**Kick-off: critical dimension scanning electron microscope**

Chip makers need to measure printed line widths and contact holes on whole wafers, between process steps, without an operator watching. We will build a scanning electron microscope for this, 60 a year.

**The work**
- Wafers: 200 mm, notched, to SEMI M1. They come in open cassettes of 25 slots at 6.35 mm pitch, standing 900 mm above the floor. Two cassettes at once.
- At least 35 wafers an hour.
- Any site to within 5 mm of the wafer's edge.
- Resolution of 5 nm or better, with electrons landing at 0.3 to 2 keV so that resist survives.
- The wafers go back into production: nothing may touch the printed face.

**The place**
- Clean room at 20 to 24 °C, on an ordinary factory floor that shakes.
- At most 1.35 m wide, 2.3 m deep and 2.1 m high with its doors shut, and 1,600 kg.
- It ships assembled, and must hold together under 0.5 g sideways in an earthquake.
- Available: 208 V single phase at 30 A, air at 0.6 MPa, dry nitrogen, house vacuum and cooling water. The roughing pump and chiller stand apart.

**Use and service**
- Opening a door must stop whatever can be reached through it. Changing a cassette must not interrupt a measurement.
- The electron source wears out in about a year, and is replaced on site without taking the rest of the column apart.
- Failed electronics come out without opening the vacuum.

**Cost and shop**
Factory cost, bought parts included, is to stay under 450,000 dollars. We are vacuum instrument builders. At this volume there is no money for moulds or dies, and our deburring tumbler takes nothing longer than 300 mm.

---

**What 103 seconds and 5 nm demand**

Thirty-five wafers an hour leave 3,600 / 35 = 103 s for each. A chamber that holds a 200 mm stage encloses about 550 x 940 x 185 mm, or 95 litres, far too much to vent for every wafer. It stays pumped, and wafers enter through a small lock.

The atmosphere sets the main loads: 0.55 x 0.94 m² x 0.1 MPa = 52 kN on the lid, and 3.9 kN on a lock opening of 222 mm. Resolution asks for a fast beam in the column, a slow landing, a short working distance and a quiet floor.

**Column behind, cassettes in front**

Chamber and cassettes could stand side by side. Two 290 mm cassette openings, a 600 mm chamber, three 50 mm posts and 46.5 mm of cover on each side come to 1,423 mm, over the 1.35 m limit. So they stand in line, with the robot and its filtered air between them, behind a partition.

The cassettes' slots span 24 x 6.35 = 152.4 mm. A robot lift of 180 mm serves them all, and the lock's level lies within the same stroke. That puts the chamber at 795 to 1,030 mm and leaves height for the column.

**A half-litre lock held at dead centre**

The lock is the space between a door on the chamber lid and an elevator that plugs a hole in it. The space holds about 0.5 litre: 3 mm of the hole's depth and a 10 mm recess in the door.

Atmosphere pushes the plug away from any face seal under the lid. An inflatable seal in its rim does not mind. A spring-shut valve and a reservoir keep that seal inflated when air or power fails.

An air cylinder holding 3.9 kN at 0.6 MPa would need a 91 mm bore, and would let go with the air. A 27 mm crank gives 54 mm of stroke and carries the load at dead centre, so its 2 N m motor holds nothing. The 17-4PH crank shaft sees 3.9 kN x 17 mm / 400 mm³ = 166 MPa where it leaves the crank. Aged, it yields above 700, but with the step there and some 300,000 cycles a year its fatigue life is still to be worked out. The PEEK link runs dry on its steel pins. Taken over the 6 mm left on each side of a pin hole, 10 mm thick, the load gives 32 MPa. PEEK yields near 100; its creep and wear need a test.

Inside, a single-ended arm would have to put the finished wafer down before fetching the next. A double-ended arm swaps both in one half turn, 1.5 s at 120°/s.

**Slow electrons on a bare stage**

The beam leaves a cathode at -4 kV, and the wafer is biased as far as -3.8 kV, so electrons can land at 0.2 keV. The titanium chuck frame therefore stands on three brazed alumina insulators, each with 7.5 mm of ceramic.

Suction cannot grip in vacuum, and edge clamps leave a bowed wafer bowed. An electrostatic chuck of thin alumina plates pulls it flat. Two carbide needles contact the wafer's back at 0.2 N each, together less than its 0.52 N weight.

Linear motors would be faster but dearer. Stepper motors with ball screws of 2 mm lead give 50 mm/s on crossed rollers. The screws need not be accurate, because laser interferometers hung from the lid measure the stage against the column. Their mirrors sit on an Invar plate, held by flexures at the chuck's feet.

**Optics that keep their vacuum**

The objective has 1,400 turns at 0.7 A, 980 ampere turns, and gives off 0.7² x 10 = 4.9 W. Its varnished winding would gas, so it is welded into a stainless can. The control electrode ends 2.5 mm above the wafer. Crossed electric and magnetic fields pass the beam straight and turn the returning electrons to the detector.

Column sections are turned. They centre by 99.9 mm bosses in 100 mm recesses, except for the condenser's cap, which fits the bore of its yoke, and they seat only on their outer rings. The lens poles are annealed C10C.

One ion pump serves the gun and a second the room below it, and a 3 mm anode bore between them holds gas back from the gun. The source plugs into a flange held by eight M8 screws, and a 100 mm roof hole lets a hoist down to it.

**One block, one steel lid**

A welded chamber has seams that can leak. Ours is milled from one 6061 block and nickel plated. It weighs about 80 kg, against 230 kg in stainless. The price is a 337 kg block that mostly becomes chips.

The lid is 25 mm of 316L, because it carries a knife edge for a copper gasket. As a plain supported plate it sags 0.3 mm; aluminium would sag 0.8 mm. A welded 25 x 100 mm rib leads the lock's load into the walls, past the column.

**Floating, but captive**

Rubber mounts are too stiff to keep out slow floor motion. Chamber and column stand on a 40 mm steel plate and four 2 Hz air isolators, rated 4 x 250 = 1,000 kg for roughly 700 kg.

Four 30 mm stops hang from the plate in 38 mm holes, which allow 4 mm sideways and 3 mm of lift. The holes are bored after the frame is welded, so that all four share one set-up.

**Sixty a year without dies**

The frame is sawn, drilled and welded tube, mostly 50 x 50 x 4 mm. Covers are laser-cut and folded from 1.5 mm steel, then powder coated. Vacuum pieces are mostly turned and milled. Ceramics are fired, and ground where they locate.

Sheet blanks over 300 mm miss the tumbler, so their edges are brushed before bending.

We buy pumps, valves, guides, screws, motors, robot drives, isolators, detector, emitter, computer and supplies. Controllers slide out on folded ledges. The computer and card cage ride on drawers with 400 mm of travel, most of their cables hanging in loops.

**Order of assembly**

1. Weld the frame; bore the stop holes; fit feet, isolators and power plate.
2. Build the stage; fit it and the rotary drives into the clean chamber.
3. Add base plate, elevator, pump, lid and lock door; lower onto the isolators; screw in the stops.
4. Stack the column, which closes the lid's last opening; leak test; bake the gun.
5. Fit electronics and wafer handling, then doors and roofs.
6. Lay the looms through the open sides, close the sides, test and calibrate.

**Check against the brief**

- **Size:** met. 1,220 mm wide over screw heads, 1,880 high, about 2,100 deep over knobs and the raised latch lever; 1,350, 2,100 and 2,300 are allowed.
- **Mass:** estimated 1,300 kg of the 1,600 allowed; to be weighed.
- **Wafers and cassettes:** met. Two cassettes at 900 mm, every slot within the lift.
- **Sites to 5 mm from the edge:** met. Limit sensors leave at least 101 mm each way; 95 is needed.
- **35 wafers an hour:** to be tested.
- **5 nm:** to be tested, on a shaking floor and at both 20 and 24 °C.
- **Landing energy:** 0.2 keV and up by the voltages; to be tested.
- **Printed face untouched:** met. Everything that carries the wafer bears on its back or edge. The needles do mark the back.
- **0.5 g:** to be tested. Shared by four stops, about 210 MPa at the thread neck; one alone would see four times that, 840 MPa. The tolerances must show how many share the push, or the necks must grow. Tipping and the feet's hold on the floor are not worked out yet.
- **Shipped assembled:** not shown. With the air off, the base can still slide 4 mm; how it is held on the journey has to be settled.
- **Supply:** 3 kW / 208 V = 14.4 A of 30 A, met on estimated load. Air, nitrogen, house vacuum and water have connections; their flows remain to be summed.
- **Doors:** missed in three places. The ion pumps stay live, limited to 3 mA in screened cables; only their plugs at the supply cut the voltage before they part, so a warning at each pump must say to pull those first. A question for the buyer: may they stay on, to keep the gun's vacuum? Behind the hatch, the incoming mains and the 24 V supply stay live until the main breaker is off. A mechanical lock must let the hatch open only with that breaker off, and the breaker close only with the hatch shut; each look inside then costs a restart. The prealigner's 0.2 N m spinner runs on with a cassette door open, pushing 2 N at the wafer's edge; the cassette doors' circuit must cut its motor too.
- **Cassette change while measuring:** met. The cassette doors stop the robot and lock door only and, once wired in, the spinner.
- **Source replacement:** met, but the gun must be baked again.
- **Electronics:** met for controllers, supplies, boards and computer; missed for the sensors, motor and pin lifter inside the chamber, and for units that seal a port, such as the detector. The chamber, or the column above its valve, must be vented to change them. Will the buyer accept that for these few?
- **Cost:** not costed; a priced parts list must come in under 450,000 dollars before release. Stepper drives, bought units and folded sheet serve it; the chamber block and hand brushing do not.

Weak spots remain. The robot's blade enters the lock with 2 mm above and below, so the stage must wait meanwhile. At the bottom of its stroke the elevator holds a wafer 5.5 mm under the arm's ledges. The arm must therefore slip in with the elevator stopped about 45 mm down, again with 2 mm each way. Sensors mark only the stroke's ends, and the interlock frees the arm only at the lower one; both need settling on the first machine. As built, that would keep every wafer from the stage: a third sensor must mark the 45 mm stop, well within those 2 mm, and free the arm there too, but only to slip in and out, for the elevator's pins bar the half turn. Reaching the elevator's motor means taking off a side panel.

The model that follows still lacks the ion pumps' warnings, the hatch lock, the spinner's cut-off and the third elevator sensor. No machine is released without all four.

design.py (build123d, millimetres) builds the pieces and their assembly, and ends with product, the parts list, where each made piece names the folder of its shop programs. Its other words: bodies: what moves as one, the first standing still; joins: how the copies of a body hold; joints: a tree, each at 0 in the pose drawn; stops: copies that meet at the end of a range; loops: pins that close a linkage; couples: gears, screws, belts and cables; cables: drawn only; order: each copy with the way it comes from, and how far; show: about six seconds of the product at work; yearly: how many are made in a year; spec: the ratings, loads, sizes and flows of such a product; drives: what moves each axis; tools: tool points with their payload; unit: two parts of one bought reducer or screw; harnesses: wires and cables with their ends, holds and runs, cut to length. Part 1 of 12:

FILE: design.py
"""Critical dimension scanning electron microscope for 200 mm wafers. The service side faces -y, the cassette side +y."""

import functools
import math
from collections import namedtuple

from build123d import *


YEARLY = 60

TUBE, TUBE_WALL, TUBE_R = 50, 4, 5
FRAME_W = 1120
FRAME_L = 1900
SILL_Z, MID_Z, HEAD_Z = 125, 753, 1815  # middles of the three tiers of rails
FRAME_Z, FLOOR_Z, DECK_Z, ROOF_Z = SILL_Z - TUBE / 2, SILL_Z + TUBE / 2, MID_Z + TUBE / 2, HEAD_Z + TUBE / 2
POST_X, NEAR_Y, FAR_Y = (FRAME_W - TUBE) / 2, TUBE / 2, FRAME_L - TUBE / 2
LOWER_H, UPPER_H = MID_Z - SILL_Z - TUBE, HEAD_Z - MID_Z - TUBE
RACK_BAY_W, RACK_POST_W, RACK_BACK_Y = 492, 80, 475
DOOR_POST_X = 307
CROSS_Y, PARTITION_Y, SIDE_POST_Y = 1189, 1240, 620
AISLE_X, SUPPLY_POST_X = 35, -175
BAY_Y, BAY_L = (CROSS_Y + FAR_Y) / 2, FAR_Y - CROSS_Y - TUBE
BEAM_X, BEAM_W, LEG_Y, LEG_CAP_T, LEG_VENT = 400, 100, (300, 960), 12, 20
FOOT_PAD_T, FOOT_STUD = 15, 45
FEET = [(s * BEAM_X, y) for y in LEG_Y for s in (-1, 1)] + [(s * POST_X, 1790) for s in (-1, 1)]
VENT_W, VENT_HOLE, VENT_PITCH = 486, 6, 9
ROOF_HOLE, ROOF_PITCH = 12, 18
BAY_VENT_X = 61

# Covers
SHEET, COVER_D, COVER_TOP, COVER_R = 1.5, 45, 1880, 2.5
COVER_H, COVER_Z = COVER_TOP - FRAME_Z, (COVER_TOP + FRAME_Z) / 2
PILLAR_IN, PILLAR_OUT, PILLAR_FLANGE = 308, 559, 24
PILLAR_W, PILLAR_X = PILLAR_OUT - PILLAR_IN, (PILLAR_OUT + PILLAR_IN) / 2
STIFFENER = (25, 45, 440)  # tube behind each row of screws: wide, high, long
SIDE_X, SIDE_D, SIDE_W, SIDE_PITCH = FRAME_W / 2 + STIFFENER[1] + SHEET, 40, 660, 665
LINING_T = 25
DOOR_W, DOOR_D, DOOR_Z, DOOR_H = 603, 40, 102, 1760
DOOR_PIVOT, DOOR_HEEL, DOOR_FACE = (-290, -30), 11, 15  # the pivot lies so far from the door's edge and outer face
DOOR_OPEN, DOOR_SWING = 82, 102
BRACKET_T, PIVOT_T, PIVOT_H = 2.5, 3, 9
LATCH_ALONG, LATCH_Z = 495, 700
HATCH_X, HATCH_Z, HATCH_W, HATCH_H, HATCH_D, HATCH_GAP = 431.5, 1283, 200, 977, 15, 1.5
HATCH_PIVOT = (523.5, -COVER_D + 9.5)
HATCH_LATCHES = [(353, HATCH_Z + s * 246) for s in (1, -1)]
PANEL_X, PANEL_Z, PANEL_W, PANEL_H, PANEL_Y = 430, 490.5, 216, 483, -20  # facilities panel and its opening
BREAKER_X, BREAKER_Z, BREAKER_W, BREAKER_H = 491, 600, 36, 61
BUTTON_X, FITTING_X, FITTING_PITCH, FITTING_Z = 355, 402, 32.3, 349
G_QUARTER = (13.157, 1.337)  # ISO 228: diameter, pitch
BAY_DOOR_PIVOT, BAY_DOOR_W, BAY_DOOR_H = (-250, FRAME_L + 30), 820, 698
FRONT_Y, FRONT_Z = FRAME_L + COVER_D, 806
PORT_X, PORT_Z, PORT_W, PORT_HINGE_X, PORT_T, PORT_SWING = 250, 1035, 290, 420, 10, 123
HINGE_RISE, BAY_KNOB_AT, BAY_DOOR_LIP = PORT_T + 5, (60 - BAY_DOOR_W, 580), 30

# Controllers: IEC 60297 rack panels
RACK_Y, RACK_W, RACK_HOLES, RACK_T, RACK_U = 40, 482.6, 465.1, 3, 44.45
CONTROLLER_Z, CONTROLLER_U = (594, 460.5, 347.5), (3, 3, 2)
CASE_W, CASE_D = 425, 330
CASE_FRONT, CASE_BACK = RACK_Y + RACK_T, RACK_Y + RACK_T + CASE_D
RACK_SHELF_Z, SPARE_SLIDE_Z = 678, 235

# Column electronics and preamplifier
GOLD_Y, GOLD_D = 40, 120
UPPER_BOX_X, UPPER_BOX_W, UPPER_BOX_H = 24.5, 411, 194
LOWER_BOX_X, LOWER_BOX_W, LOWER_BOX_H = 14, 422, 140
BOX_SEAM_Z, EAR_Z = 1475, 1507
HANGER_X, HANGER_Y, HANGER_W = (-212, 240), 90, 16
PREAMP_X, PREAMP_Y, PREAMP_Z, PREAMP_W, PREAMP_H, PREAMP_D = -137, 120, 1086.5, 240, 191, 50

# Chamber: x and y from the beam's axis
COLUMN_X, COLUMN_Y = 20, 590
BASE_T, ISOLATOR_H = 40, 95
FLOAT, SWAY = 3, 4  # the base floats so far up or down, and so far aside, between its stops; the stage's whole travel tilts it by 1.9
RESTRAINT_OUT, RESTRAINT_D, RESTRAINT_HEAD = 105, 30, 48  # a stop's place beside each leg, its shank and its head
CHAMBER_Z, LID_Z, LID_T, CHAMBER_WALL = 795, 1005, 25, 25
CHAMBER_HALF, CHAMBER_NEAR, CHAMBER_FAR, CHAMBER_BEVEL = 300, -380, 610, 50
INSIDE_Z, LID_TOP = CHAMBER_Z + CHAMBER_WALL, LID_Z + LID_T
LID_RIB_Y, LID_RIB_T, LID_RIB_H, LID_RIB_L = 237, 25, 100, 590  # across the lid, between column and lock
WALL_PORT_X, WALL_PORT_Z = 172.5, 895
ISO_WEB, ISO_RECESS, CF_GAP, KNIFE_TIP, KNIFE_FLOOR = 3.9, 4.5, 0.7, 0.65, 1.2
ISO63, ISO100 = (130, 70, 110, 4), (165, 102, 145, 8)  # ISO 1609: outside, recess, bolt circle, bolts
CF16, CF40, CF63 = (34, 7.5, 27, 6, 21.4, 18.3), (70, 12.7, 58.7, 6, 48.3, 41.9), (114, 17.5, 92.2, 8, 82.5, 77.2)  # ISO 3669: outside, thick, bolt circle, bolts, recess, knife
TURBO_AT, DAMPER_H = (-185, 370), 88
LANTERN_H, JOURNAL_D, NEMA23, NEMA17 = 75, 8, 47.14, 31
PRESS, PILOT_PLAY = 0.02, 0.04  # interference of bearing and bush seats; play of spigots
EDGE, FLAT = 0.5, 0.5  # chamfer of turned edges; depth of the flat under a set screw
DOWEL_D, DOWEL_L, DOWEL_SLIP, DOWEL_SLOT = 6, 20, 6.1, 8  # ISO 2338; the hole and the slot of the piece that lifts off
PORT_THREAD, PORT_BORE, PORT_SEAL = 12, 6, (16, 2)  # small vacuum ports: M12 x 1 with an O-ring under the shoulder
VALVE_SHELF_T, GALLERY_Y, GALLERY_Z = 14, -34, 18

# Stage
X_TRAVEL, Y_TRAVEL, HAND_OFF = (-105, 105), (-105, 150), 140  # from stop to stop; the y at which the arm changes the wafer
PLATEN_TOP, RAIL, RAIL_GAP, RAIL_LIP = 870, 15, 0.5, 3
PLATEN_FEET, PLATEN_FOOT_D, PLATEN_Z = [(-134, 150), (134, 150), (0, -235)], 24, INSIDE_Z + 2  # three pads on the floor, whose bulge then cannot bend the platen
FLOOR_TIES, FLOOR_TIE_SINK = [(x, y) for x in (-100, 100) for y in (-100, 175)], 22  # screws that hold the floor down on the base plate against the atmosphere
RIB_W, RIB_H, PRELOAD_GAP = 8, 13, 0.5  # the ribs behind the fixed rails; one of each pair stands off, and carries the preload screws
Y_SLIDE_Z, Y_SLIDE_TOP, Y_SLIDE_HALF = PLATEN_TOP + RAIL + RAIL_GAP, 914, 130
X_SLIDE_Z, X_SLIDE_TOP, X_SLIDE_HALF = Y_SLIDE_TOP + RAIL + RAIL_GAP, 952, 115
GUIDE_HALF, X_SCREW_Y, X_SCREW_Z, SCREW_D, SCREW_LEAD = 101, -55, 931, 12, 2
CHUCK_Z, CHUCK_D, CHUCK_T, CHUCK_POSTS = 971, 204, 7, 160
BACKING_T, ELECTRODE_T, CHUCK_PLATE_T = 1.5, 0.5, 1
WAFER_Z, WAFER_D, WAFER_T = CHUCK_Z + CHUCK_T + BACKING_T + ELECTRODE_T + CHUCK_PLATE_T, 200, 0.725  # SEMI M1
PIN_CIRCLE, WAFER_PIN_H, PIN_LIFT, PIN_SINK = 70, 9.5, 11, 0.8  # the parked lift pins end PIN_SINK under the chuck's face
MIRROR_H, MIRROR_PLATE_T, HEIGHT_SENSOR_R = 26, 3, 125
INTERFEROMETER_R, MIRROR_SPARE = (280, 250), 2.5  # the heads for y and x; a mirror runs so far past each end of the travel
MIRROR_Z = X_SLIDE_TOP + MIRROR_PLATE_T
LIMIT_EARLY = 4  # a limit sensor trips so far before the stop

# Load lock and transfer arm
ARM_R, ARM_Z, ARM_T = 160, 984, 3
ARM_Y = HAND_OFF + ARM_R
LOCK_Y, LOCK_D, LOCK_LEAD_IN = ARM_Y + ARM_R, 222, (1.5, 4)  # lead-in: wide, high
ELEVATOR_T, GUIDE_CIRCLE, RIM_SEAL_D, RIM_SEAL_Z = 22, 170, 206, (6, 16)
CRANK_Z, CRANK_R, LINK_L = 878, 27, 80
LOCK_DOOR_T, LOCK_DOOR_LIFT, BRIDGE_Z, BRIDGE_T, BRIDGE_HALF, DOOR_GUIDE_X = 26, 12, 1075, 20, 165, 85

# Column
DRUM_D, DRUM_TOP, COLUMN_D = 320, 1146, 152
OBJECTIVE_TOP, OBJECTIVE_D, POLE_TIP_Z, WORKING_GAP = 1110, 170, 990, 2.5
CONDENSER_Z, CONDENSER_CAP_Z, ANODE_Z, GUN_Z, GUN_TOP = 1268, 1345, 1360, 1440, 1560
OBJECTIVE_FLANGE_D, LID_BORE, WIEN_ROOM_D, WIEN_H = 200, 186, 104, 26
REGISTER_D, REGISTER_H, REGISTER_PLAY = 100, 3, 0.1  # each section centres on a boss of the one below
REGISTER_RELIEF = 0.3  # over each boss: a section seats only on the outer ring, under its screws
BOSS_H = REGISTER_H - REGISTER_RELIEF
TIE_CIRCLE, CF40_SEAT, CF16_SEAT = 128, 66, 72
DETECTOR_Z, COLUMN_VALVE_Z, APERTURE_Z, LOWER_PUMP_Z, GUN_VALVE_Z, GUN_PUMP_Z = 1188, 1230, 1249, 1397, 1421, 1500
STEERER_Z, SHIELD_TOP = 1388, 1660
VALVE_STROKE, GATE_BORE, DETECTOR_ROOM, PUMP_ROOM = 16, 12.1, 66, 52
SEAT_STEP_D, SEAT_STEP = 14, 5  # a valve seat's collar lies on a step so far from the beam
MICROSCOPE_AT = (104, -58)  # it finds two marks 160 apart on the wafer's +x half; the beam then aligns on marks all round

# Wafer handling
DECK_T, ROBOT_Y, LINK_R, BLADE_R, ROBOT_POSE = 10, 1420, 160, 230, 25
RAM_TOP, ROBOT_LIFT = 901, (-120, 60)
SHOULDER_H, JOINT_H, OUTPUT_H, ELBOW_DROP, FOREARM_T, WRIST_T = 43, 36, 4, 16, 14, 6
CASSETTE_Y, CASSETTE_Z, SLOT_PITCH, FIRST_SLOT = 1750, 900, 6.35, 25.4  # SEMI E15 and E1
DECK_TOP = DECK_Z + DECK_T
ALIGNER_AT, SPINNER_Z = (-410, 1400), 200
BLADE_T, NEST_D, NEST_DEPTH, NEST_RAMP = 2.5, WAFER_D + 0.6, 0.8, 1

# Electronics bay
DRAWER_X, DRAWER_Z, DRAWER_OUT, SLIDE_T, CHEEK_T = (65, 505), (260, 463), 400, 12, 3
TRAY_Z, SHELF_Z = 170, 350

# Circuit boards and cable ways
BOARD_T, BOARD_HOLE, CLINCH_D, BOARD_RISE = 2, 3.2, 4.2, 10
HEADER_PITCH = {"PH": 2, "XH": 2.5, "VH": 3.96}  # JST series of 2, 3 and 10 A; a plug fits only its own
STRIP_T, RISER_W, RUN_W = 2, 130, 110  # slotted strips to which the cables are tied
POWER_RISER_Y, SIGNAL_RISER_Y, LEFT_RISER_Y = 140, 1095, 785
MOTOR_NOTCH = (76, 120)  # about the axis of the elevator's motor: wide, high
LOOM_Z = 553  # top of the rail from which the drawers' cables hang
GROMMET_D, PLATE_T = 32, 2.5
SLOT_STEP, TIE_PITCH, HANDLER_STRIP_L = 24, 120, 500  # slots for cable ties: across and along a strip
RACK_STRIP_Y, RACK_STRIP_Z, POST_STRIP_AT = RACK_BACK_Y + TUBE / 2, (215, 405), (-373, TUBE, 1375)  # two strips behind the controllers, one behind the service door's post
LOOM_STRIP_Y, LOOM_STRIP_Z, BAR_Y, BAR_W = 1186, 585, 1430, 18  # each drawer's loop hangs from the Loom strip to the tie bar on its unit
BAR_Z, LOOP_R, LOOP_LOW = {"low": 232, "video": 370, "cage": 545}, 60, {"video": 165, "cage": 265}
LANES = {"pumps": 120, "bus": 168, "handler": 196, "front": 252, "lock": 314, "column": 368, "stop": 410, "mains": 455, "computer bus": 432, "computer": 478, "gun": 160, "pump link": 200, "computer mains": 250}  # x of each loop
BARS = {"cage": list(LANES)[:8], "video": list(LANES)[8:10], "low": list(LANES)[10:]}  # the lanes of the Card cage's tie bar, and of the Computer's two
RACK_SHELF_LANES, RACK_SHELF_ROWS, STAGE_RIBBON_X = {"lens": -190, "loom": 110, "air": 200}, (190, 305, 420), -125
STAGE_TIES = [(STAGE_RIBBON_X, 165, 0, 36), (STAGE_RIBBON_X, 310, 0, 12), (-10, 365, 90, 12)]  # place, angle and width of those round the stage ribbon's plug
TUBE_TIES = {  # pairs of holes for a tie in the frame's tubes: the copy that uses them, and the places, whose y lies along the cable
    "Side rail": ("Side rail-4", [(POST_X, y, MID_Z - TUBE / 2, "-Z") for y in range(1290, 1700, TIE_PITCH)]), "Lower post": ("Lower post-2", [(RACK_BAY_W / 2 + TUBE, RACK_BACK_Y, 310, "+X", 90)]),
    "Drawer post": ("Drawer post-1", [(AISLE_X - TUBE / 2, CROSS_Y, 570, "-X")]),
    "Cross rail": ("Cross rail-2", [(x, CROSS_Y + s * TUBE / 2, MID_Z, way, 90) for s, way in ((-1, "-Y"), (1, "+Y")) for x in range(-330, 300, TIE_PITCH)])}
TUBES_X, PILOT_TIES = 346, (350, 590, 760)  # the pilot tubes lie on the base plate
GAP_X, SOCKET_H, RING_T = 490, 3, 0.8  # lines pass between base plate and frame at GAP_X; a unit's sockets stand so proud; a ring terminal's thickness

STEEL, SHEET_STEEL, STAINLESS, ALU, SHEET_ALU = "mild steel S235", "steel DC01", "stainless steel 316L", "aluminium 6061-T6", "aluminium 5052-H32"
IRON = "cold-heading steel C10C"  # the nearest stock grade to pure magnetic iron (ASTM A848); annealed in hydrogen at 850 C
TITANIUM, ALUMINA, KOVAR, BAKEABLE, STRONG = "titanium grade 2", "ceramic Al2O3", "nickel alloy Kovar", "stainless steel 316LN", "stainless steel 17-4PH"
IVORY, BLACK, SLATE, GOLD, GREY = "#e3e0d2 paint", "#2e2f31 paint", "#2b2f3a paint", "#e2c18f paint", "#9b9b97 paint"
ZINC, BRIGHT, NICKEL, MATT, WHITE, DARK, BEIGE = "zinc steel", "stainless steel", "nickel", "aluminium", "white plastic", "black plastic", "#b9a88c plastic"

WAYS = {"+X": ((1, 0, 0), (0, 1, 0)), "-X": ((-1, 0, 0), (0, -1, 0)), "+Y": ((0, 1, 0), (-1, 0, 0)), "-Y": ((0, -1, 0), (1, 0, 0)), "+Z": ((0, 0, 1), (1, 0, 0)), "-Z": ((0, 0, -1), (1, 0, 0))}
PITCH = {3: 0.5, 4: 0.7, 5: 0.8, 6: 1, 8: 1.25, 10: 1.5, 12: 1.75, 20: 2.5}
CLEARANCE = {3: 3.4, 4: 4.5, 5: 5.5, 6: 6.6, 8: 9, 10: 11, 12: 13.5}
CAP_HEAD = {3: (5.5, 2.5), 4: (7, 3), 5: (8.5, 4), 6: (10, 5), 8: (13, 6), 10: (16, 8), 12: (18, 10)}  # ISO 4762: head, key
BUTTON_HEAD = {3: (5.7, 2), 4: (7.6, 2.5), 5: (9.5, 3), 6: (10.5, 4)}  # ISO 7380


# ---------------------------------------------------------------- places and patterns

def at(x=0, y=0, z=0, way="+Z", spin=0):
    """A place whose own z points along way. On an upright face its own y points up."""
    return Location(Plane(origin=(x, y, z), z_dir=WAYS[way][0], x_dir=WAYS[way][1])) * Rot(0, 0, spin)


def ring(circle, count, start=0, centre=(0, 0)):
    turns = [math.radians(start + 360 * k / count) for k in range(count)]
    return [(centre[0] + circle / 2 * math.cos(a), centre[1] + circle / 2 * math.sin(a)) for a in turns]


def span(size):
    """From and to: a single size lies evenly about zero."""
    return (-size / 2, size / 2) if isinstance(size, (int, float)) else tuple(sorted(size))


def grid(us, vs):
    return [(u, v) for u in sorted(set(span(us))) for v in sorted(set(span(vs)))]


def point(place, x=0, y=0, z=0):
    return [round(v, 3) for v in (place * Pos(x, y, z)).position]


def direction(place, x=0, y=0, z=1):
    return [round(v, 6) for v in (place * Pos(x, y, z)).position - place.position]


AXIS = Pos(COLUMN_X, COLUMN_Y, 0)


# ---------------------------------------------------------------- features, for use inside BuildPart

def outline(points, r=0):
    """A face through corners (u, v) or (u, v, radius)."""
    spots, corners, edges = [Vector(p[0], p[1]) for p in points], [], []
    for k, p in enumerate(spots):
        radius = points[k][2] if len(points[k]) > 2 else r
        a, b = (spots[k - 1] - p).normalized(), (spots[(k + 1) % len(spots)] - p).normalized()
        half = math.radians(a.get_angle(b)) / 2
        corners.append((p + a * (radius / math.tan(half)), p + (a + b).normalized() * (radius / math.sin(half) - radius), p + b * (radius / math.tan(half))) if radius else (p,))
    for before, corner in zip(corners[-1:] + corners, corners):
        if (corner[0] - before[-1]).length > 1e-6:
            edges.append(Edge.make_line(before[-1], corner[0]))
        if len(corner) == 3:
            edges.append(Edge.make_three_point_arc(*corner))
    return Face(Wire(edges))


def push(faces, length, axis, mode):
    """Extrudes faces drawn in (x, y), (y, z) or (x, z) along Z, X or Y."""
    low, high = span(length)
    plane = {"Z": Plane.XY.offset(low), "X": Plane.YZ.offset(low), "Y": Plane.XZ.offset(-low)}[axis]
    extrude([plane * face for face in faces], amount=high - low, dir=WAYS["+" + axis][0], mode=mode)


def prism(points, length, axis="Z", r=0, mode=Mode.ADD):
    push([outline(points, r)], length, axis, mode)


def corners_of(us, vs):
    (u0, u1), (v0, v1) = span(us), span(vs)
    return [(u0, v0), (u1, v0), (u1, v1), (u0, v1)]


def block(xs, ys, zs, r=0, axis="Z", mode=Mode.ADD):
    """A block whose edges along the axis have the radius r."""
    us, vs, length = {"Z": (xs, ys, zs), "X": (ys, zs, xs), "Y": (xs, zs, ys)}[axis]
    prism(corners_of(us, vs), length, axis, r, mode)


def pocket(xs, ys, zs, r=0, axis="Z"):
    block(xs, ys, zs, r, axis, Mode.SUBTRACT)


def boss(d, length, places=((0, 0),), axis="Z", mode=Mode.ADD):
    push([Pos(u, v) * Face(Wire.make_circle(d / 2)) for u, v in places], length, axis, mode)


def bore(d, length, places=((0, 0),), axis="Z"):
    boss(d, length, places, axis, Mode.SUBTRACT)


def hexagon(flats, length, mode=Mode.ADD):
    prism(ring(flats / math.cos(math.radians(30)), 6), length, mode=mode)


def turn(profile, place=Location(), mode=Mode.ADD):
    """Revolves a closed profile of (radius, z) about the z of the place."""
    revolve(place * (Plane.XZ * outline(profile)), Axis(place.position, Plane(place).z_dir), mode=mode)


def steps(start, *sizes):
    """Corners (radius, z) from z = start, through steps of (diameter, z of its end)."""
    ends = [start, *(z for _, z in sizes)]
    return [(d / 2, z) for (d, _), pair in zip(sizes, zip(ends, ends[1:])) for z in pair]


def stepped(start, *sizes):
    turn([(0, start), *steps(start, *sizes), (0, sizes[-1][1])])


def chamfered(profile, edge=EDGE):
    """Revolves a profile that runs anticlockwise, with a lead-in on each square outside corner. A corner (radius, z, 0) stays sharp."""
    corners = []
    for before, here, after in zip(profile[-1:] + profile, profile, profile[1:] + profile[:1]):
        p = Vector(*here[:2])
        a, b = p - Vector(*before[:2]), Vector(*after[:2]) - p
        if len(here) == 2 and p.X > 0 and min(a.length, b.length) > 2 * edge and a.normalized().cross(b.normalized()).Z > 0.999:
            corners += [(q.X, q.Y) for q in (p - a.normalized() * edge, p + b.normalized() * edge)]
        else:
            corners.append(here)
    turn(corners)


def thread_relief(d, pitch):
    """Diameter and width of the groove in which a thread ends at its shoulder."""
    return round(d - 1.4 * pitch, 1), 2 * pitch


def threaded_end(d, length, pitch=None, hole=0):
    """Corners of a stud from its tip at z = -length to its shoulder at z = 0."""
    neck, wide = thread_relief(d, pitch or PITCH[d])
    return [(hole / 2, -length, 0), (neck / 2, -length), (d / 2, (d - neck) / 2 - length), (d / 2, -wide, 0), (neck / 2, -wide), (neck / 2, 0)]


DRIVER_SLOT = 2


def driver_slot(d, top):
    pocket(d, DRIVER_SLOT, (top - DRIVER_SLOT, top))


def set_screw_flat(d, z, way="+X", to=None):
    across = (d / 2 - FLAT, d)
    pocket(*((across, d) if way == "+X" else (d, across)), (z - 3, to or z + 3))


def dowel_holes(places, face, way):
    """Reamed for half a dowel, from a face that looks along way: tight in the lower piece, sliding in the upper."""
    for u, v in places:
        socket(DOWEL_D - PRESS if way == "+Z" else DOWEL_SLIP, (-DOWEL_L / 2 - 1, 0), at(u, v, face, way))
        socket(DOWEL_D - 0.2, (-DOWEL_L / 2 - 3, 0), at(u, v, face, way))


def sleeve(outside, inside, length, place=Location(), mode=Mode.ADD):
    turn(corners_of((inside / 2, outside / 2), length), place, mode)


def seal_groove(inside, cord, place):
    """For an O-ring squeezed by a quarter, in the face that looks along the place's z."""
    sleeve(inside + 2.4 * cord, inside - 0.4 * cord, (-0.75 * cord, 0), place, Mode.SUBTRACT)


def knife_edge(size, place):
    """Recess and knife edge of a CF flange, in the face that looks along the place's z."""
    wall, tip = size[4] / 2, size[5] / 2
    turn([(0, 0), (wall, 0), (wall, -KNIFE_TIP - (wall - tip) * math.tan(math.radians(20)), 0.5), (tip, -KNIFE_TIP), (tip - 0.2, -KNIFE_FLOOR), (0, -KNIFE_FLOOR)], place, Mode.SUBTRACT)


def socket(d, depth, place):
    """A round hole along the place's z."""
    turn(corners_of((0, d / 2), depth), place, Mode.SUBTRACT)


def fold(path, t, length, axis="Z", r=None):
    """Sheet bent to the inside radius r, or else of one thickness. The path is one face; the metal lies on its left."""
    spots = [Vector(*p) for p in path]
    ways = [(b - a).normalized() for a, b in zip(spots, spots[1:])]
    face, back, r = [], [], r or t
    for p, a, b in zip(spots, ways[:1] + ways, ways + ways[-1:]):
        q = p + Vector(-a.Y - b.Y, a.X + b.X) * (t / (1 + a.dot(b)))
        radii = (0, 0) if a is b else (r + t, r) if a.cross(b).Z > 0 else (r, r + t)
        face.append((p.X, p.Y, radii[0]))
        back.append((q.X, q.Y, radii[1]))
    prism(face + back[::-1], length, axis)


def pan(xs, ys, depth, t=SHEET, left=0, right=0, r=None):
    """A panel with its face on z = 0 and four flanges toward -z. left, right: lips on those flanges, outward if negative."""
    (x0, x1), (y0, y1), relief = span(xs), span(ys), (r or t) + 1.5 * t
    z0, z1 = (-depth + t * (lip < 0) for lip in (left, right))
    fold([(x1 - right, z1)] * bool(right) + [(x1, z1), (x1, 0), (x0, 0), (x0, z0)] + [(x0 + left, z0)] * bool(left), t, (y0 + relief, y1 - relief), "Y", r)
    short = -depth + relief * bool(left or right)
    fold([(y1, short), (y1, 0), (y0, 0), (y0, short)], t, (x0 + relief, x1 - relief), "X", r)


def staggered(xs, ys, pitch):
    """Hole places at 60 degrees, centred in a field."""
    (x0, x1), (y0, y1), rise = span(xs), span(ys), round(pitch * math.sin(math.radians(60)), 1)
    across, rows = int((x1 - x0) / pitch - 0.5) + 1, int((y1 - y0) / rise) + 1
    return [((x0 + x1) / 2 + (i - across / 2 + 0.25 + j % 2 / 2) * pitch, (y0 + y1) / 2 + (j - (rows - 1) / 2) * rise) for j in range(rows) for i in range(across)]


def perforated(xs, ys, t, *fields):
    """Flat sheet on z = 0 with fields of (diameter, places)."""
    holes = [Wire.make_circle(d / 2, Plane(origin=(u, v, 0))) for d, places in fields for u, v in places]
    extrude(Face(outline(corners_of(xs, ys)).outer_wire(), holes), amount=t, dir=(0, 0, 1), clean=False)


# ---------------------------------------------------------------- the parts list, and the holes that follow from its fastenings

Piece = namedtuple("Piece", "entry places bodies fixings")
Fixing = namedtuple("Fixing", "screw d pitch length places into through sink bite aside")
Fastener = namedtuple("Fastener", "fixing place holds into through")
Seat = namedtuple("Seat", "hosts join hole")  # of a piece that sits in a wall: each copy's host, and the hole as a diameter or as width, height and corner radius
PIECES, SEATS, FRAME = {}, {}, "any tube of the frame"


def listed(name, entry, places, on, fix):
    places = places if isinstance(places, list) else [places]
    PIECES[name] = Piece(entry, places, [on] * len(places) if isinstance(on, str) else on, fix if isinstance(fix, list) else [fix] if fix else [])
    return functools.cache


def made(name, material, finish, places, on="frame", fix=None, **more):
    """Lists a made piece: where its copies stand, the body that carries them, and how they are fixed."""
    return listed(name, {"folder": name.lower().replace(" ", "_"), "material": material, "finish": finish, **more}, places, on, fix)


def bought(name, what, finish, grams, places, on="frame", fix=None, seat=None, **more):
    if seat:
        SEATS[name] = seat
    return listed(name, {"bought": what, "finish": finish, **({"grams": grams} if grams else {}), **more}, places, on, fix)


def screws(size, places, level, into, way="+Z", through=None, sink=0, bite=0, aside=None, kind="Cap"):
    """Screws whose heads bear at level, on the side that looks along way. Places as for boss, in the coordinates of the piece that they fix.
    sink: depth of the counterbore. bite: where a listed thread starts under the head, or starts and ends. aside: the side from which a screw with little headroom is brought in."""
    d, length = map(int, size[1:].split("x"))
    spots = [at(*{"Z": (u, v, level), "X": (level, u, v), "Y": (u, level, v)}[way[1]], way) for u, v in places]
    return Fixing(f"{kind} screw {size}", d, PITCH[d], length, spots, into, through, sink, bite, aside)


buttons, set_screws = functools.partial(screws, kind="Button"), functools.partial(screws, kind="Set")
vented, vented_buttons = functools.partial(screws, kind="Vented cap"), functools.partial(screws, kind="Vented button")  # drilled through, so that no hole in vacuum traps air
SCREW_STANDARDS = {"Cap": "ISO4762 {}", "Button": "ISO7380 {}", "Set": "ISO4026 {}", "Vented cap": "ISO4762 {} vented", "Vented button": "ISO7380 {} vented"}


def stud(d, length, into, pitch=None, through=None, place=Location(), bite=0):
    """The piece's own male thread, from its place down to z = -length."""
    return Fixing(None, d, pitch or PITCH[d], length, [place], into, through, 0, bite, None)


def places_of(*names):
    return [place for name in names for place in PIECES[name].places]


def within(name, *others):
    """The places of other pieces in the coordinates of this one."""
    return [places_of(name)[0].inverse() * place for place in places_of(*others)]


def copies_of(*names):
    return [copy for name in names for copy in ([f"{name}-{k + 1}" for k in range(len(PIECES[name].places))] if name in PIECES else [name])]


def place_of(copy):
    name, _, number = copy.rpartition("-")
    return PIECES[name].places[int(number) - 1]


def distance(copy, spot):
    """From a point to a tube of the frame, or to the origin of any other copy."""
    w, h, length = TUBES.get(copy.rpartition("-")[0], (0, 0, 0))
    x, y, z = point(place_of(copy).inverse(), *spot)
    return math.hypot(max(abs(x) - w / 2, 0), max(abs(y) - h / 2, 0), max(-z, z - length, 0))


def nearest(names, spot):
    """Of a piece's copies, or those of a tuple of pieces, the one next to the point."""
    return min(copies_of(*(TUBES if names == FRAME else names if isinstance(names, tuple) else [names])), key=lambda copy: distance(copy, spot))


@functools.cache
def fasteners():
    """Each screw and stud of the machine, with the copies that it joins. A list under "into" gives one host for each copy."""
    found = []
    for name, piece in PIECES.items():
        for k, (copy, place) in enumerate(zip(copies_of(name), piece.places)):
            for fixing in piece.fixings:
                into = fixing.into[k] if isinstance(fixing.into, list) else fixing.into
                for spot in (place * p for p in fixing.places):
                    tip = point(spot, z=-fixing.length)
                    found.append(Fastener(fixing, spot, copy, nearest(into, tip), fixing.through and nearest(fixing.through, tip)))
    return found + [Fastener(screws("M5x12", [], 0, host), place * Pos(0, 0, RING_T), None, nearest(host, point(place)), None) for host, place in EARTH_SEATS.values()]


def holes_of(name):
    """The piece's fastening holes as (role, fixing, place in its own coordinates). Role "into" is tapped, the others clear."""
    holes = {}
    for fastener in fasteners():
        kind = fastener.fixing.screw
        roles = {"into": fastener.holds} if kind and kind.startswith("Set") else {"holds": kind and fastener.holds, "through": fastener.through, "into": fastener.into}
        for role, copy in roles.items():
            if copy and copy.rpartition("-")[0] == name:
                place = place_of(copy).inverse() * fastener.place
                holes[role, *(round(v, 1) for v in point(place) + point(place, z=-fastener.fixing.length))] = role, fastener.fixing, place
    return list(holes.values())


def tap_depth(fixing):
    return fixing.length + 2 * fixing.pitch


def core_d(fixing):
    return round(fixing.d - fixing.pitch, 1)


def tapped_hole(fixing):
    """Its thread, and the drilled hole that runs on under the tap, as (diameter, depth)."""
    return [(fixing.d, tap_depth(fixing)), (core_d(fixing), tap_depth(fixing) + 2 * fixing.pitch)]


def drill_through(name, beyond):
    """Runs the drilled hole under each of the piece's threads on by so much, and out at the far side."""
    for role, fixing, place in holes_of(name):
        if role == "into":
            socket(core_d(fixing), (-tap_depth(fixing) - beyond, -tap_depth(fixing)), place)


def fastening_holes(name):
    """Drills, counterbores and taps the piece for each screw and stud that meets it."""
    drills = []
    for role, fixing, place in holes_of(name):
        sizes = tapped_hole(fixing) if role == "into" else [(CLEARANCE[fixing.d] if fixing.screw else fixing.d + 0.5, fixing.length)]
        drills += [Solid.make_cylinder(d / 2, depth, Plane(place * Pos(0, 0, -depth))) for d, depth in sizes[:1 if "bought" in PIECES[name].entry else 2]]
        if fixing.sink and (role == "holds" or fixing.screw.startswith("Set")):
            drills.append(Solid.make_cylinder(CAP_HEAD[fixing.d][0] / 2 + 0.5 if role == "holds" else fixing.d / 2, fixing.sink, Plane(place)))
    if drills:
        add(drills, mode=Mode.SUBTRACT)


def seat_holes(name, wall=6):
    """Pierces the piece for everything that sits in its walls."""
    for other, (hosts, _, hole) in SEATS.items():
        for place, host in zip(within(name, other), hosts, strict=True):
            if host == name:
                face = outline(corners_of(*hole[:2]), hole[2]) if isinstance(hole, tuple) else Face(Wire.make_circle(hole / 2))
                extrude(place * face, amount=wall, both=True, mode=Mode.SUBTRACT)


def thread(male, d, pitch, place, length, bite=0):
    start, stop = bite if isinstance(bite, tuple) else (bite, length)
    return {"male": male, "d": d, "pitch": pitch, "from": point(place, z=-start), "to": point(place, z=-stop)}


@functools.cache
def make_screw(name):
    d, length = map(int, name.split(" M")[1].split("x"))
    with BuildPart() as p:
        if name.startswith("Set"):  # ISO 4026
            turn([(0, -length), (0.3 * d, -length), (d / 2, 0.2 * d - length), (d / 2, 0), (0, 0)])
            hexagon(d / 2, (-d / 2, 0), Mode.SUBTRACT)
            return p.part
        if name.startswith(("Cap", "Vented cap")):
            (head, key), high = CAP_HEAD[d], d
            crown = [(head / 2, 0.9 * d), (0.45 * head, d)]
        else:
            (head, key), high = BUTTON_HEAD[d], 0.55 * d
            crown = [(head / 2, 0.08 * d), (0.38 * head, 0.4 * d, 0.5 * d), (0.2 * head, high)]
        turn([(0, -length), (d / 2 - 0.4, -length), (d / 2, 0.4 - length), (d / 2, 0), (head / 2, 0), *crown, (0, high)])
        hexagon(key, (high / 2, high), Mode.SUBTRACT)
        if name.startswith("Vented"):
            bore(d / 4, (-length, high))
    return p.part


def o_ring(inside, cord):
    with BuildPart() as p:
        Torus((inside + cord) / 2, cord / 2)
    return p.part


def plain_ring(outside, inside, length):
    with BuildPart() as p:
        sleeve(outside, inside, length)
    return p.part


def chamfered_ring(outside, inside, length, edge=EDGE):
    with BuildPart() as p:
        chamfered(corners_of((inside / 2, outside / 2), length), edge)
    return p.part


# ---------------------------------------------------------------- frame

RAIL_L, TIE_X = FRAME_W - 2 * TUBE, (RACK_BAY_W + TUBE) / 2
LEG_TOP = CHAMBER_Z - BASE_T - ISOLATOR_H - LEG_CAP_T
LEGS = FEET[:4]
TUBES = {  # wide, high, long
    "Corner post": (TUBE, TUBE, ROOF_Z - FRAME_Z),
    "Service sill": (TUBE, TUBE, RAIL_L),
    "Service mid rail": (TUBE, TUBE, RAIL_L),
    "Service head rail": (TUBE, TUBE, RAIL_L),
    "Front rail": (TUBE, TUBE, RAIL_L),
    "Cross rail": (TUBE, TUBE, RAIL_L),
    "Side rail": (TUBE, TUBE, FRAME_L - 2 * TUBE),
    "Rack post": (RACK_POST_W, TUBE, LOWER_H),
    "Lower post": (TUBE, TUBE, LOWER_H),
    "Drawer post": (TUBE, TUBE, LOWER_H),
    "Upper post": (TUBE, TUBE, UPPER_H),
    "Hatch post": (TUBE, TUBE, UPPER_H),
    "Rack tie": (TUBE, TUBE, RACK_BACK_Y - NEAR_Y - TUBE),
    "Floor beam": (BEAM_W, TUBE, CROSS_Y - NEAR_Y - TUBE),
    "Floor tie": (TUBE, TUBE, 2 * BEAM_X - BEAM_W),
    "Floor bearer": (TUBE, TUBE, BAY_L),
    "Loom rail": (TUBE, TUBE, POST_X - AISLE_X - TUBE),
    "Isolator leg": (BEAM_W, BEAM_W, LEG_TOP - FLOOR_Z),
}


def frame_tube(name):
    w, h, length = TUBES[name]
    with BuildPart() as p:
        with BuildSketch():
            RectangleRounded(w, h, TUBE_R)
            RectangleRounded(w - 2 * TUBE_WALL, h - 2 * TUBE_WALL, TUBE_R - TUBE_WALL, mode=Mode.SUBTRACT)
        extrude(amount=length)
        copy, places = TUBE_TIES.get(name, (None, ()))
        for spot in (at(*place) * Pos(s * 7, 0) for place in places for s in (-1, 1)):
            socket(6, (-TUBE_WALL - 1, 0), place_of(copy).inverse() * spot)
        fastening_holes(name)
    return p.part


def across(y, z):
    return at(-RAIL_L / 2, y, z, "+X")


@made("Corner post", STEEL, ZINC, [at(x, y, FRAME_Z) for x, y in grid(2 * POST_X, (NEAR_Y, FAR_Y))])
def make_corner_post():
    return frame_tube("Corner post")


@made("Service sill", STEEL, ZINC, across(NEAR_Y, SILL_Z))
def make_service_sill():
    return frame_tube("Service sill")


@made("Service mid rail", STEEL, ZINC, across(NEAR_Y, MID_Z))
def make_service_mid_rail():
    return frame_tube("Service mid rail")


@made("Service head rail", STEEL, ZINC, across(NEAR_Y, HEAD_Z))
def make_service_head_rail():
    return frame_tube("Service head rail")


@made("Front rail", STEEL, ZINC, [across(FAR_Y, z) for z in (SILL_Z, MID_Z)])
def make_front_rail():  # sill and mid rail are drilled alike
    return frame_tube("Front rail")


@made("Cross rail", STEEL, ZINC, [across(y, z) for y, z in [(CROSS_Y, SILL_Z), (CROSS_Y, MID_Z), (PARTITION_Y, HEAD_Z), (FAR_Y, HEAD_Z)]])
def make_cross_rail():
    return frame_tube("Cross rail")


@made("Side rail", STEEL, ZINC, [at(s * POST_X, TUBE, z, "+Y") for z in (SILL_Z, MID_Z, HEAD_Z) for s in (-1, 1)])
def make_side_rail():
    return frame_tube("Side rail")


@made("Rack post", STEEL, ZINC, [at(s * (RACK_BAY_W + RACK_POST_W) / 2, NEAR_Y, FLOOR_Z, spin=90 - 90 * s) for s in (-1, 1)])
def make_rack_post():
    return frame_tube("Rack post")


@made("Lower post", STEEL, ZINC, [at(x, y, FLOOR_Z) for x, y in grid(2 * TIE_X, [RACK_BACK_Y]) + grid(2 * POST_X, [SIDE_POST_Y]) + [(-POST_X, CROSS_Y), (SUPPLY_POST_X, FAR_Y)]])
def make_lower_post():
    return frame_tube("Lower post")


@made("Drawer post", STEEL, ZINC, [at(x, y, FLOOR_Z) for x, y in [(AISLE_X, CROSS_Y), (AISLE_X, FAR_Y), (POST_X, CROSS_Y)]])
def make_drawer_post():
    return frame_tube("Drawer post")


@made("Upper post", STEEL, ZINC, [at(x, y, DECK_Z) for x, y in [(-DOOR_POST_X, NEAR_Y)] + grid(2 * POST_X, [PARTITION_Y])])
def make_upper_post():
    return frame_tube("Upper post")


@made("Hatch post", STEEL, ZINC, at(DOOR_POST_X, NEAR_Y, DECK_Z))
def make_hatch_post():
    return frame_tube("Hatch post")


@made("Rack tie", STEEL, ZINC, [at(s * x, TUBE, z, "+Y") for x, z in [(RACK_BAY_W / 2, SILL_Z), (TIE_X, SPARE_SLIDE_Z), (TIE_X, RACK_SHELF_Z - 9)] for s in (-1, 1)])
def make_rack_tie():
    return frame_tube("Rack tie")


@made("Floor beam", STEEL, ZINC, [at(s * BEAM_X, TUBE, SILL_Z, "+Y") for s in (-1, 1)])
def make_floor_beam():
    return frame_tube("Floor beam")


@made("Floor tie", STEEL, ZINC, at(BEAM_W / 2 - BEAM_X, RACK_BACK_Y, SILL_Z, "+X"))
def make_floor_tie():
    return frame_tube("Floor tie")


@made("Floor bearer", STEEL, ZINC, [at(x, BAY_Y - BAY_L / 2, SILL_Z, "+Y") for x in (-185, 305)])
def make_floor_bearer():
    return frame_tube("Floor bearer")


@made("Isolator leg", STEEL, ZINC, [at(x, y, FLOOR_Z) for x, y in LEGS])
def make_isolator_leg():
    return frame_tube("Isolator leg")


@made("Leg cap", STEEL, ZINC, [at(x, y, LEG_TOP, spin=180 * (y == LEG_Y[0])) for x, y in LEGS])
def make_leg_cap():
    with BuildPart() as p:
        block(160, 160, (0, LEG_CAP_T), r=8)
        block(80, (0, RESTRAINT_OUT + 40), (0, LEG_CAP_T), r=8)
        bore(LEG_VENT, (0, LEG_CAP_T))  # vents the leg
        bore(RESTRAINT_D + 2 * SWAY, (0, LEG_CAP_T), [(0, RESTRAINT_OUT)])  # bored in the welded frame
        fastening_holes("Leg cap")
    return p.part


@made("Foot pad", STEEL, ZINC, [at(x, y, FRAME_Z) for x, y in FEET])
def make_foot_pad():
    with BuildPart() as p:
        block(70, 90, (-FOOT_PAD_T, 0), r=6)
        fastening_holes("Foot pad")
    return p.part

@bought("Levelling foot", "bolt-down levelling foot M20 x 105 with lock nut, two holes for M12 anchors, 15 kN", BRIGHT, 1000, [at(x, y, FRAME_Z - FOOT_PAD_T, "-Z") for x, y in FEET],
        fix=stud(20, FOOT_STUD, "Foot pad", through=FRAME, bite=(0, FOOT_PAD_T)))
def make_levelling_foot():  # screws 15 in and 25 out with the pad's whole thread engaged
    high = FRAME_Z - FOOT_PAD_T
    with BuildPart() as p:
        turn([(0, -FOOT_STUD), (10, -FOOT_STUD), (10, high - 24), (18, high - 24), (45, high - 8), (45, high), (0, high)])
        hexagon(30, (0, 10))  # lock nut
        hexagon(24, (high - 36, high - 24))
        block(50, 160, (high - 8, high), r=20)
        bore(CLEARANCE[12], (high - 8, high), grid(0, 124))
    return p.part


@made("Rack rail", STEEL, ZINC, [at(s * RACK_BAY_W / 2, RACK_Y + RACK_T, 428) * Rot(0, 90 - 90 * s, 0) for s in (-1, 1)])
def make_rack_rail():
    with BuildPart() as p:
        fold([(0, -25), (0, BRACKET_T), (-21, BRACKET_T)], BRACKET_T, 470)
        fastening_holes("Rack rail")
    return p.part


@made("Door keeper", STEEL, ZINC, at(RACK_BAY_W / 2, 5, LATCH_Z + 6))
def make_door_keeper():
    with BuildPart() as p:
        block((-14, 0), (0, 4), 38)
    return p.part


VENT_SCREW_X = VENT_W - 20
RACK_VENT_SCREWS, BAY_VENT_SCREWS = grid(VENT_SCREW_X, (230, 400)), grid(VENT_SCREW_X, 230)[::3]


@made("Rack floor vent", "stainless steel 304", BRIGHT, at(0, NEAR_Y, FLOOR_Z), fix=buttons("M4x8", RACK_VENT_SCREWS, SHEET, FRAME))
def make_rack_floor_vent():
    with BuildPart() as p:
        perforated(VENT_W, (0, 422), SHEET, (VENT_HOLE, staggered(VENT_W - 14, (7, 215), VENT_PITCH)), (CLEARANCE[4], RACK_VENT_SCREWS))
    return p.part


@made("Bay floor vent", "stainless steel 304", BRIGHT, [at(BAY_VENT_X, BAY_Y + s * 158, FLOOR_Z) for s in (-1, 1)], fix=buttons("M4x8", BAY_VENT_SCREWS, SHEET, FRAME))
def make_bay_floor_vent():
    with BuildPart() as p:
        perforated(VENT_W, 315.5, SHEET, (VENT_HOLE, staggered((-222, 100), 304, VENT_PITCH)), (CLEARANCE[4], BAY_VENT_SCREWS))
    return p.part


@made("Drawer floor", SHEET_STEEL, ZINC, at(430, BAY_Y, FLOOR_Z), fix=buttons("M4x8", grid((-113, 105), 520), SHEET, FRAME))
def make_drawer_floor():
    with BuildPart() as p:
        block(246, BAY_L - 4, (0, SHEET), r=3)
        fastening_holes("Drawer floor")
    return p.part


DRIP_TRAY, DRIP_W, DRIP_L, DRIP_H = at(0, (RACK_BACK_Y + CROSS_Y) / 2, FLOOR_Z - 28, "-Z"), 2 * BEAM_X - BEAM_W, CROSS_Y - RACK_BACK_Y - TUBE - 8, 26


@made("Drip tray", "stainless steel 304", BRIGHT, DRIP_TRAY, fix=[buttons("M4x8", grid(500, [-18]), s * (DRIP_W / 2 - SHEET), FRAME, way, aside=f"{way} 300") for s, way in ((1, "-X"), (-1, "+X"))])
def make_drip_tray():  # under the pump and the water lines; holds 6 litres below its screws
    with BuildPart() as p:
        fold([(DRIP_W / 2, -DRIP_H), (DRIP_W / 2, 0), (-DRIP_W / 2, 0), (-DRIP_W / 2, -DRIP_H)], SHEET, DRIP_L, "Y")
        fastening_holes("Drip tray")
    return p.part


@made("Drip tray end", "stainless steel 304", BRIGHT, [DRIP_TRAY * at(0, s * DRIP_L / 2, 0, way) for s, way in ((1, "+Y"), (-1, "-Y"))])
def make_drip_tray_end():  # welded watertight across the channel
    with BuildPart() as p:
        block(DRIP_W, (-DRIP_H, 0), (0, SHEET), r=2 * SHEET)
    return p.part


@bought("Leak sensor", "optical water leak sensor with adhesive foot, 24 V 0.3 W", DARK, 20, DRIP_TRAY * at(250, -160, -SHEET, "-Z"))
def make_leak_sensor():
    with BuildPart() as p:
        stepped(0, (26, 10), (8, 16))
    return p.part


# ---------------------------------------------------------------- cable ways, welded into the frame

INNER_X = RAIL_L / 2
RUN_Y, RUN_L = (POWER_RISER_Y + SIGNAL_RISER_Y) / 2, SIGNAL_RISER_Y - POWER_RISER_Y - RISER_W - 5
FLOOR_RUN_Z, ROOF_RUN_Z = FLOOR_Z + RUN_W / 2 - 15, HEAD_Z - TUBE / 2 - RUN_W / 2 + 15
SIGNAL_TRAY_X, SIGNAL_TRAY_Y = (135, 346), (RACK_BACK_Y + TUBE / 2, CROSS_Y - TUBE / 2)


def tie_slots(w, length):
    with BuildSketch() as slots, GridLocations(SLOT_STEP, TIE_PITCH, int(w / SLOT_STEP), int(length / TIE_PITCH)):
        SlotOverall(12, 5, rotation=90)
    extrude(slots.sketch, amount=STRIP_T, mode=Mode.SUBTRACT)


def tie_bridge(place, apart=12, t=3):
    """Two slots in a sheet, for a tie round a bundle that runs along the place's y."""
    for s in (-1, 1):
        extrude(place * outline(corners_of((s * apart / 2 - 2, s * apart / 2 + 2), 10), 1.5), amount=t, both=True, mode=Mode.SUBTRACT)


def tie_strip(w, length):
    with BuildPart() as p:
        block(w, length, (0, STRIP_T), r=5)
        tie_slots(w, length)
    return p.part


@made("Riser strip", SHEET_STEEL, ZINC, [at(s * INNER_X, y, (SILL_Z + HEAD_Z) / 2, way) for s, way, ys in ((1, "-X", (POWER_RISER_Y, SIGNAL_RISER_Y)), (-1, "+X", (LEFT_RISER_Y, SIGNAL_RISER_Y))) for y in ys])
def make_riser_strip():  # with the side panel off, the elevator's motor is drawn out through the notch of the strip behind it
    level, (wide, high) = CRANK_Z - (SILL_Z + HEAD_Z) / 2, MOTOR_NOTCH
    with BuildPart() as p:
        block(RISER_W, HEAD_Z - SILL_Z, (0, STRIP_T), r=5)
        tie_slots(RISER_W, HEAD_Z - SILL_Z)
        pocket((SIGNAL_RISER_Y - COLUMN_Y - LOCK_Y - wide / 2, RISER_W), (level - high / 2, level + high / 2), (0, STRIP_T), r=8)
    return p.part


@made("Run strip", SHEET_STEEL, ZINC, [at(INNER_X, RUN_Y, FLOOR_RUN_Z, "-X", 90), at(INNER_X, RUN_Y, ROOF_RUN_Z, "-X", 90), at(0, SIGNAL_RISER_Y - 20, FLOOR_Z, spin=90), at(0, FRAME_L, ROOF_RUN_Z, "+Y", 90),
                                       at(0, RACK_STRIP_Y, RACK_STRIP_Z[0], "+Y", 90), at(0, RACK_STRIP_Y + RUN_W / 2, RACK_STRIP_Z[1] - STRIP_T, spin=90), at(*POST_STRIP_AT, "+Y")])
def make_run_strip():
    return tie_strip(RUN_W, RUN_L)


@made("Handler strip", SHEET_STEEL, ZINC, at(INNER_X, (PARTITION_Y + FAR_Y) / 2, ROOF_RUN_Z, "-X", 90))
def make_handler_strip():
    return tie_strip(RUN_W, HANDLER_STRIP_L)


@made("Loom rail", STEEL, ZINC, at(AISLE_X + TUBE / 2, CROSS_Y, LOOM_Z - TUBE / 2, "+X"))
def make_loom_rail():
    return frame_tube("Loom rail")


@made("Loom strip", SHEET_STEEL, ZINC, at(0, LOOM_STRIP_Y, LOOM_STRIP_Z))
def make_loom_strip():  # stands on the Loom rail, as the fixed end of the drawers' loops
    back = CROSS_Y - TUBE / 2 + TUBE_R - LOOM_STRIP_Y
    with BuildPart() as p:
        fold([(BAR_W / 2, 0), (back, 0), (back, LOOM_Z - LOOM_STRIP_Z)], STRIP_T, (AISLE_X + TUBE / 2 + TUBE_R, INNER_X - TUBE_R), "X")
        for lane in BARS["cage"] + BARS["video"]:
            tie_bridge(at(LANES[lane]))
    return p.part


@made("Signal tray", SHEET_STEEL, ZINC, at(sum(SIGNAL_TRAY_X) / 2, sum(SIGNAL_TRAY_Y) / 2, LOOM_Z - TUBE_R - STRIP_T))
def make_signal_tray():
    w, length = (high - low for low, high in (SIGNAL_TRAY_X, SIGNAL_TRAY_Y))
    with BuildPart() as p:
        fold([(w / 2, -18), (w / 2, STRIP_T), (-w / 2, STRIP_T), (-w / 2, -18)], STRIP_T, length, "Y")
        tie_slots(w - 20, length)
    return p.part


INLET, INLET_T = at((BEAM_X + BEAM_W / 2 + INNER_X) / 2, 85, SILL_Z - 10, "-Z"), 8


@made("Inlet plate", STEEL, ZINC, INLET)
def make_inlet_plate():
    with BuildPart() as p:
        block(INNER_X - BEAM_X - BEAM_W / 2, 60, (-INLET_T, 0))
        fastening_holes("Inlet plate")
    return p.part


@bought("Mains inlet", "circular mains inlet M20, IP67, 2 poles and earth, 250 V 30 A", NICKEL, 110, INLET, fix=stud(20, 16, "Inlet plate", 1.5, bite=(0, INLET_T)))
def make_mains_inlet():  # the supply comes up through the raised floor
    with BuildPart() as p:
        stepped(-16, (20, 0), (28, 34))
        hexagon(32, (0, 6))
        bore(23, (14, 34))
        boss(3.6, (14, 30), ring(12, 3, 90))
    return p.part


@bought("Inlet gland", "sealed backshell M20 with cable gland, IP67", DARK, 25, INLET * at(z=-INLET_T, way="-Z"), threads=[thread(False, 20, 1.5, at(z=10), 10)])
def make_inlet_gland():  # keeps fingers and water off the inlet's terminals, which no breaker of the machine makes dead
    with BuildPart() as p:
        turn([*steps(0, (26, 20), (21, 28)), *steps(28, (14, 16), (20, 0))])
    return p.part


# ---------------------------------------------------------------- service door, pillars and hatch

def on_pillar(x, z):
    """A place on the right pillar in its own coordinates."""
    return x - PILLAR_X, z - COVER_Z


def window(centre, w, h, r=0, t=SHEET):
    prism([(centre[0] + u, centre[1] + v) for u, v in corners_of(w, h)], (-t, 0), r=r, mode=Mode.SUBTRACT)


DOOR = at(*DOOR_PIVOT, DOOR_Z, spin=-DOOR_OPEN) * at(0, -DOOR_FACE, 0, "-Y")
BAY_DOOR = at(BAY_DOOR_PIVOT[0], FRONT_Y, DOOR_Z, "+Y")
LATCH = DOOR * Pos(LATCH_ALONG, LATCH_Z - DOOR_Z)
DOOR_LIP, PIVOT_PLAY, PIVOT_HOLE = 22, 1, 8.4
PIVOT_NECK = SHEET + 2 * PIVOT_PLAY  # leaves room for the powder coat, and for a door that is bent long or short
HATCH = at(HATCH_X, -COVER_D, HATCH_Z, "-Y")


def pivots(pivot, low, high, spin=0):
    """Places under and over a door, whose z points into it."""
    return [at(*pivot, low, spin=spin), at(*pivot, high + PIVOT_PLAY, spin=spin) * Rot(0, 180, 0)]


DOOR_PIVOTS = pivots(DOOR_PIVOT, DOOR_Z, DOOR_Z + DOOR_H) + pivots(BAY_DOOR_PIVOT, DOOR_Z, DOOR_Z + BAY_DOOR_H, 180)
HATCH_PIVOTS = pivots(HATCH_PIVOT, HATCH_Z - HATCH_H / 2, HATCH_Z + HATCH_H / 2)


@made("Service door", SHEET_STEEL, IVORY, DOOR, on="service door")
def make_service_door():
    with BuildPart() as p:
        pan((-DOOR_HEEL, DOOR_W - DOOR_HEEL), (0, DOOR_H), DOOR_D, left=DOOR_LIP, right=DOOR_LIP + 14, r=COVER_R)
        bore(PIVOT_HOLE, (0, DOOR_H), [(0, -DOOR_FACE)], "Y")
        seat_holes("Service door")
        window((LATCH_ALONG, LATCH_Z - DOOR_Z + 20), 33, 85, r=3)
    return p.part


@made("Door lining", "foam", "polished aluminium", DOOR * Pos(0, 0, -SHEET), on="service door")
def make_door_lining():  # acoustic foam faced with bright foil
    with BuildPart() as p:
        block((DOOR_LIP - DOOR_HEEL + 2, LATCH_ALONG - 22), (12, DOOR_H - 12), (-35, 0))
    return p.part


@made("Door edge lining", "foam", MATT, LATCH * Pos(0, 0, -SHEET), on="service door")
def make_door_edge_lining():
    with BuildPart() as p:
        block((-20, 59), (DOOR_Z - LATCH_Z + 12, DOOR_Z + DOOR_H - LATCH_Z - 12), (-35, 0))
        pocket((-40, 23), (-28, 68), (-35, 0), r=6.5)
    return p.part


@made("Pivot bracket", "structural steel S355", ZINC, DOOR_PIVOTS, fix=buttons("M4x8", grid(60, [33]), 30 - PIVOT_T, FRAME, "-Y"))
def make_pivot_bracket():
    with BuildPart() as p:
        fold([(-12, -PIVOT_T), (30, -PIVOT_T), (30, 44)], PIVOT_T, 34, "X")
        block(78, (30 - PIVOT_T, 30), (20, 44), r=3, axis="Y")
        fastening_holes("Pivot bracket")
    return p.part


@made("Door pivot", "stainless steel 303", BRIGHT, DOOR_PIVOTS, fix=screws("M4x12", [(0, 0)], PIVOT_H, "Pivot bracket", aside="as its piece"))
def make_door_pivot():  # its screw is set with locking compound
    with BuildPart() as p:
        stepped(0, (8, PIVOT_NECK), (12, PIVOT_H))
        bore(CLEARANCE[4], (0, PIVOT_H))
    return p.part
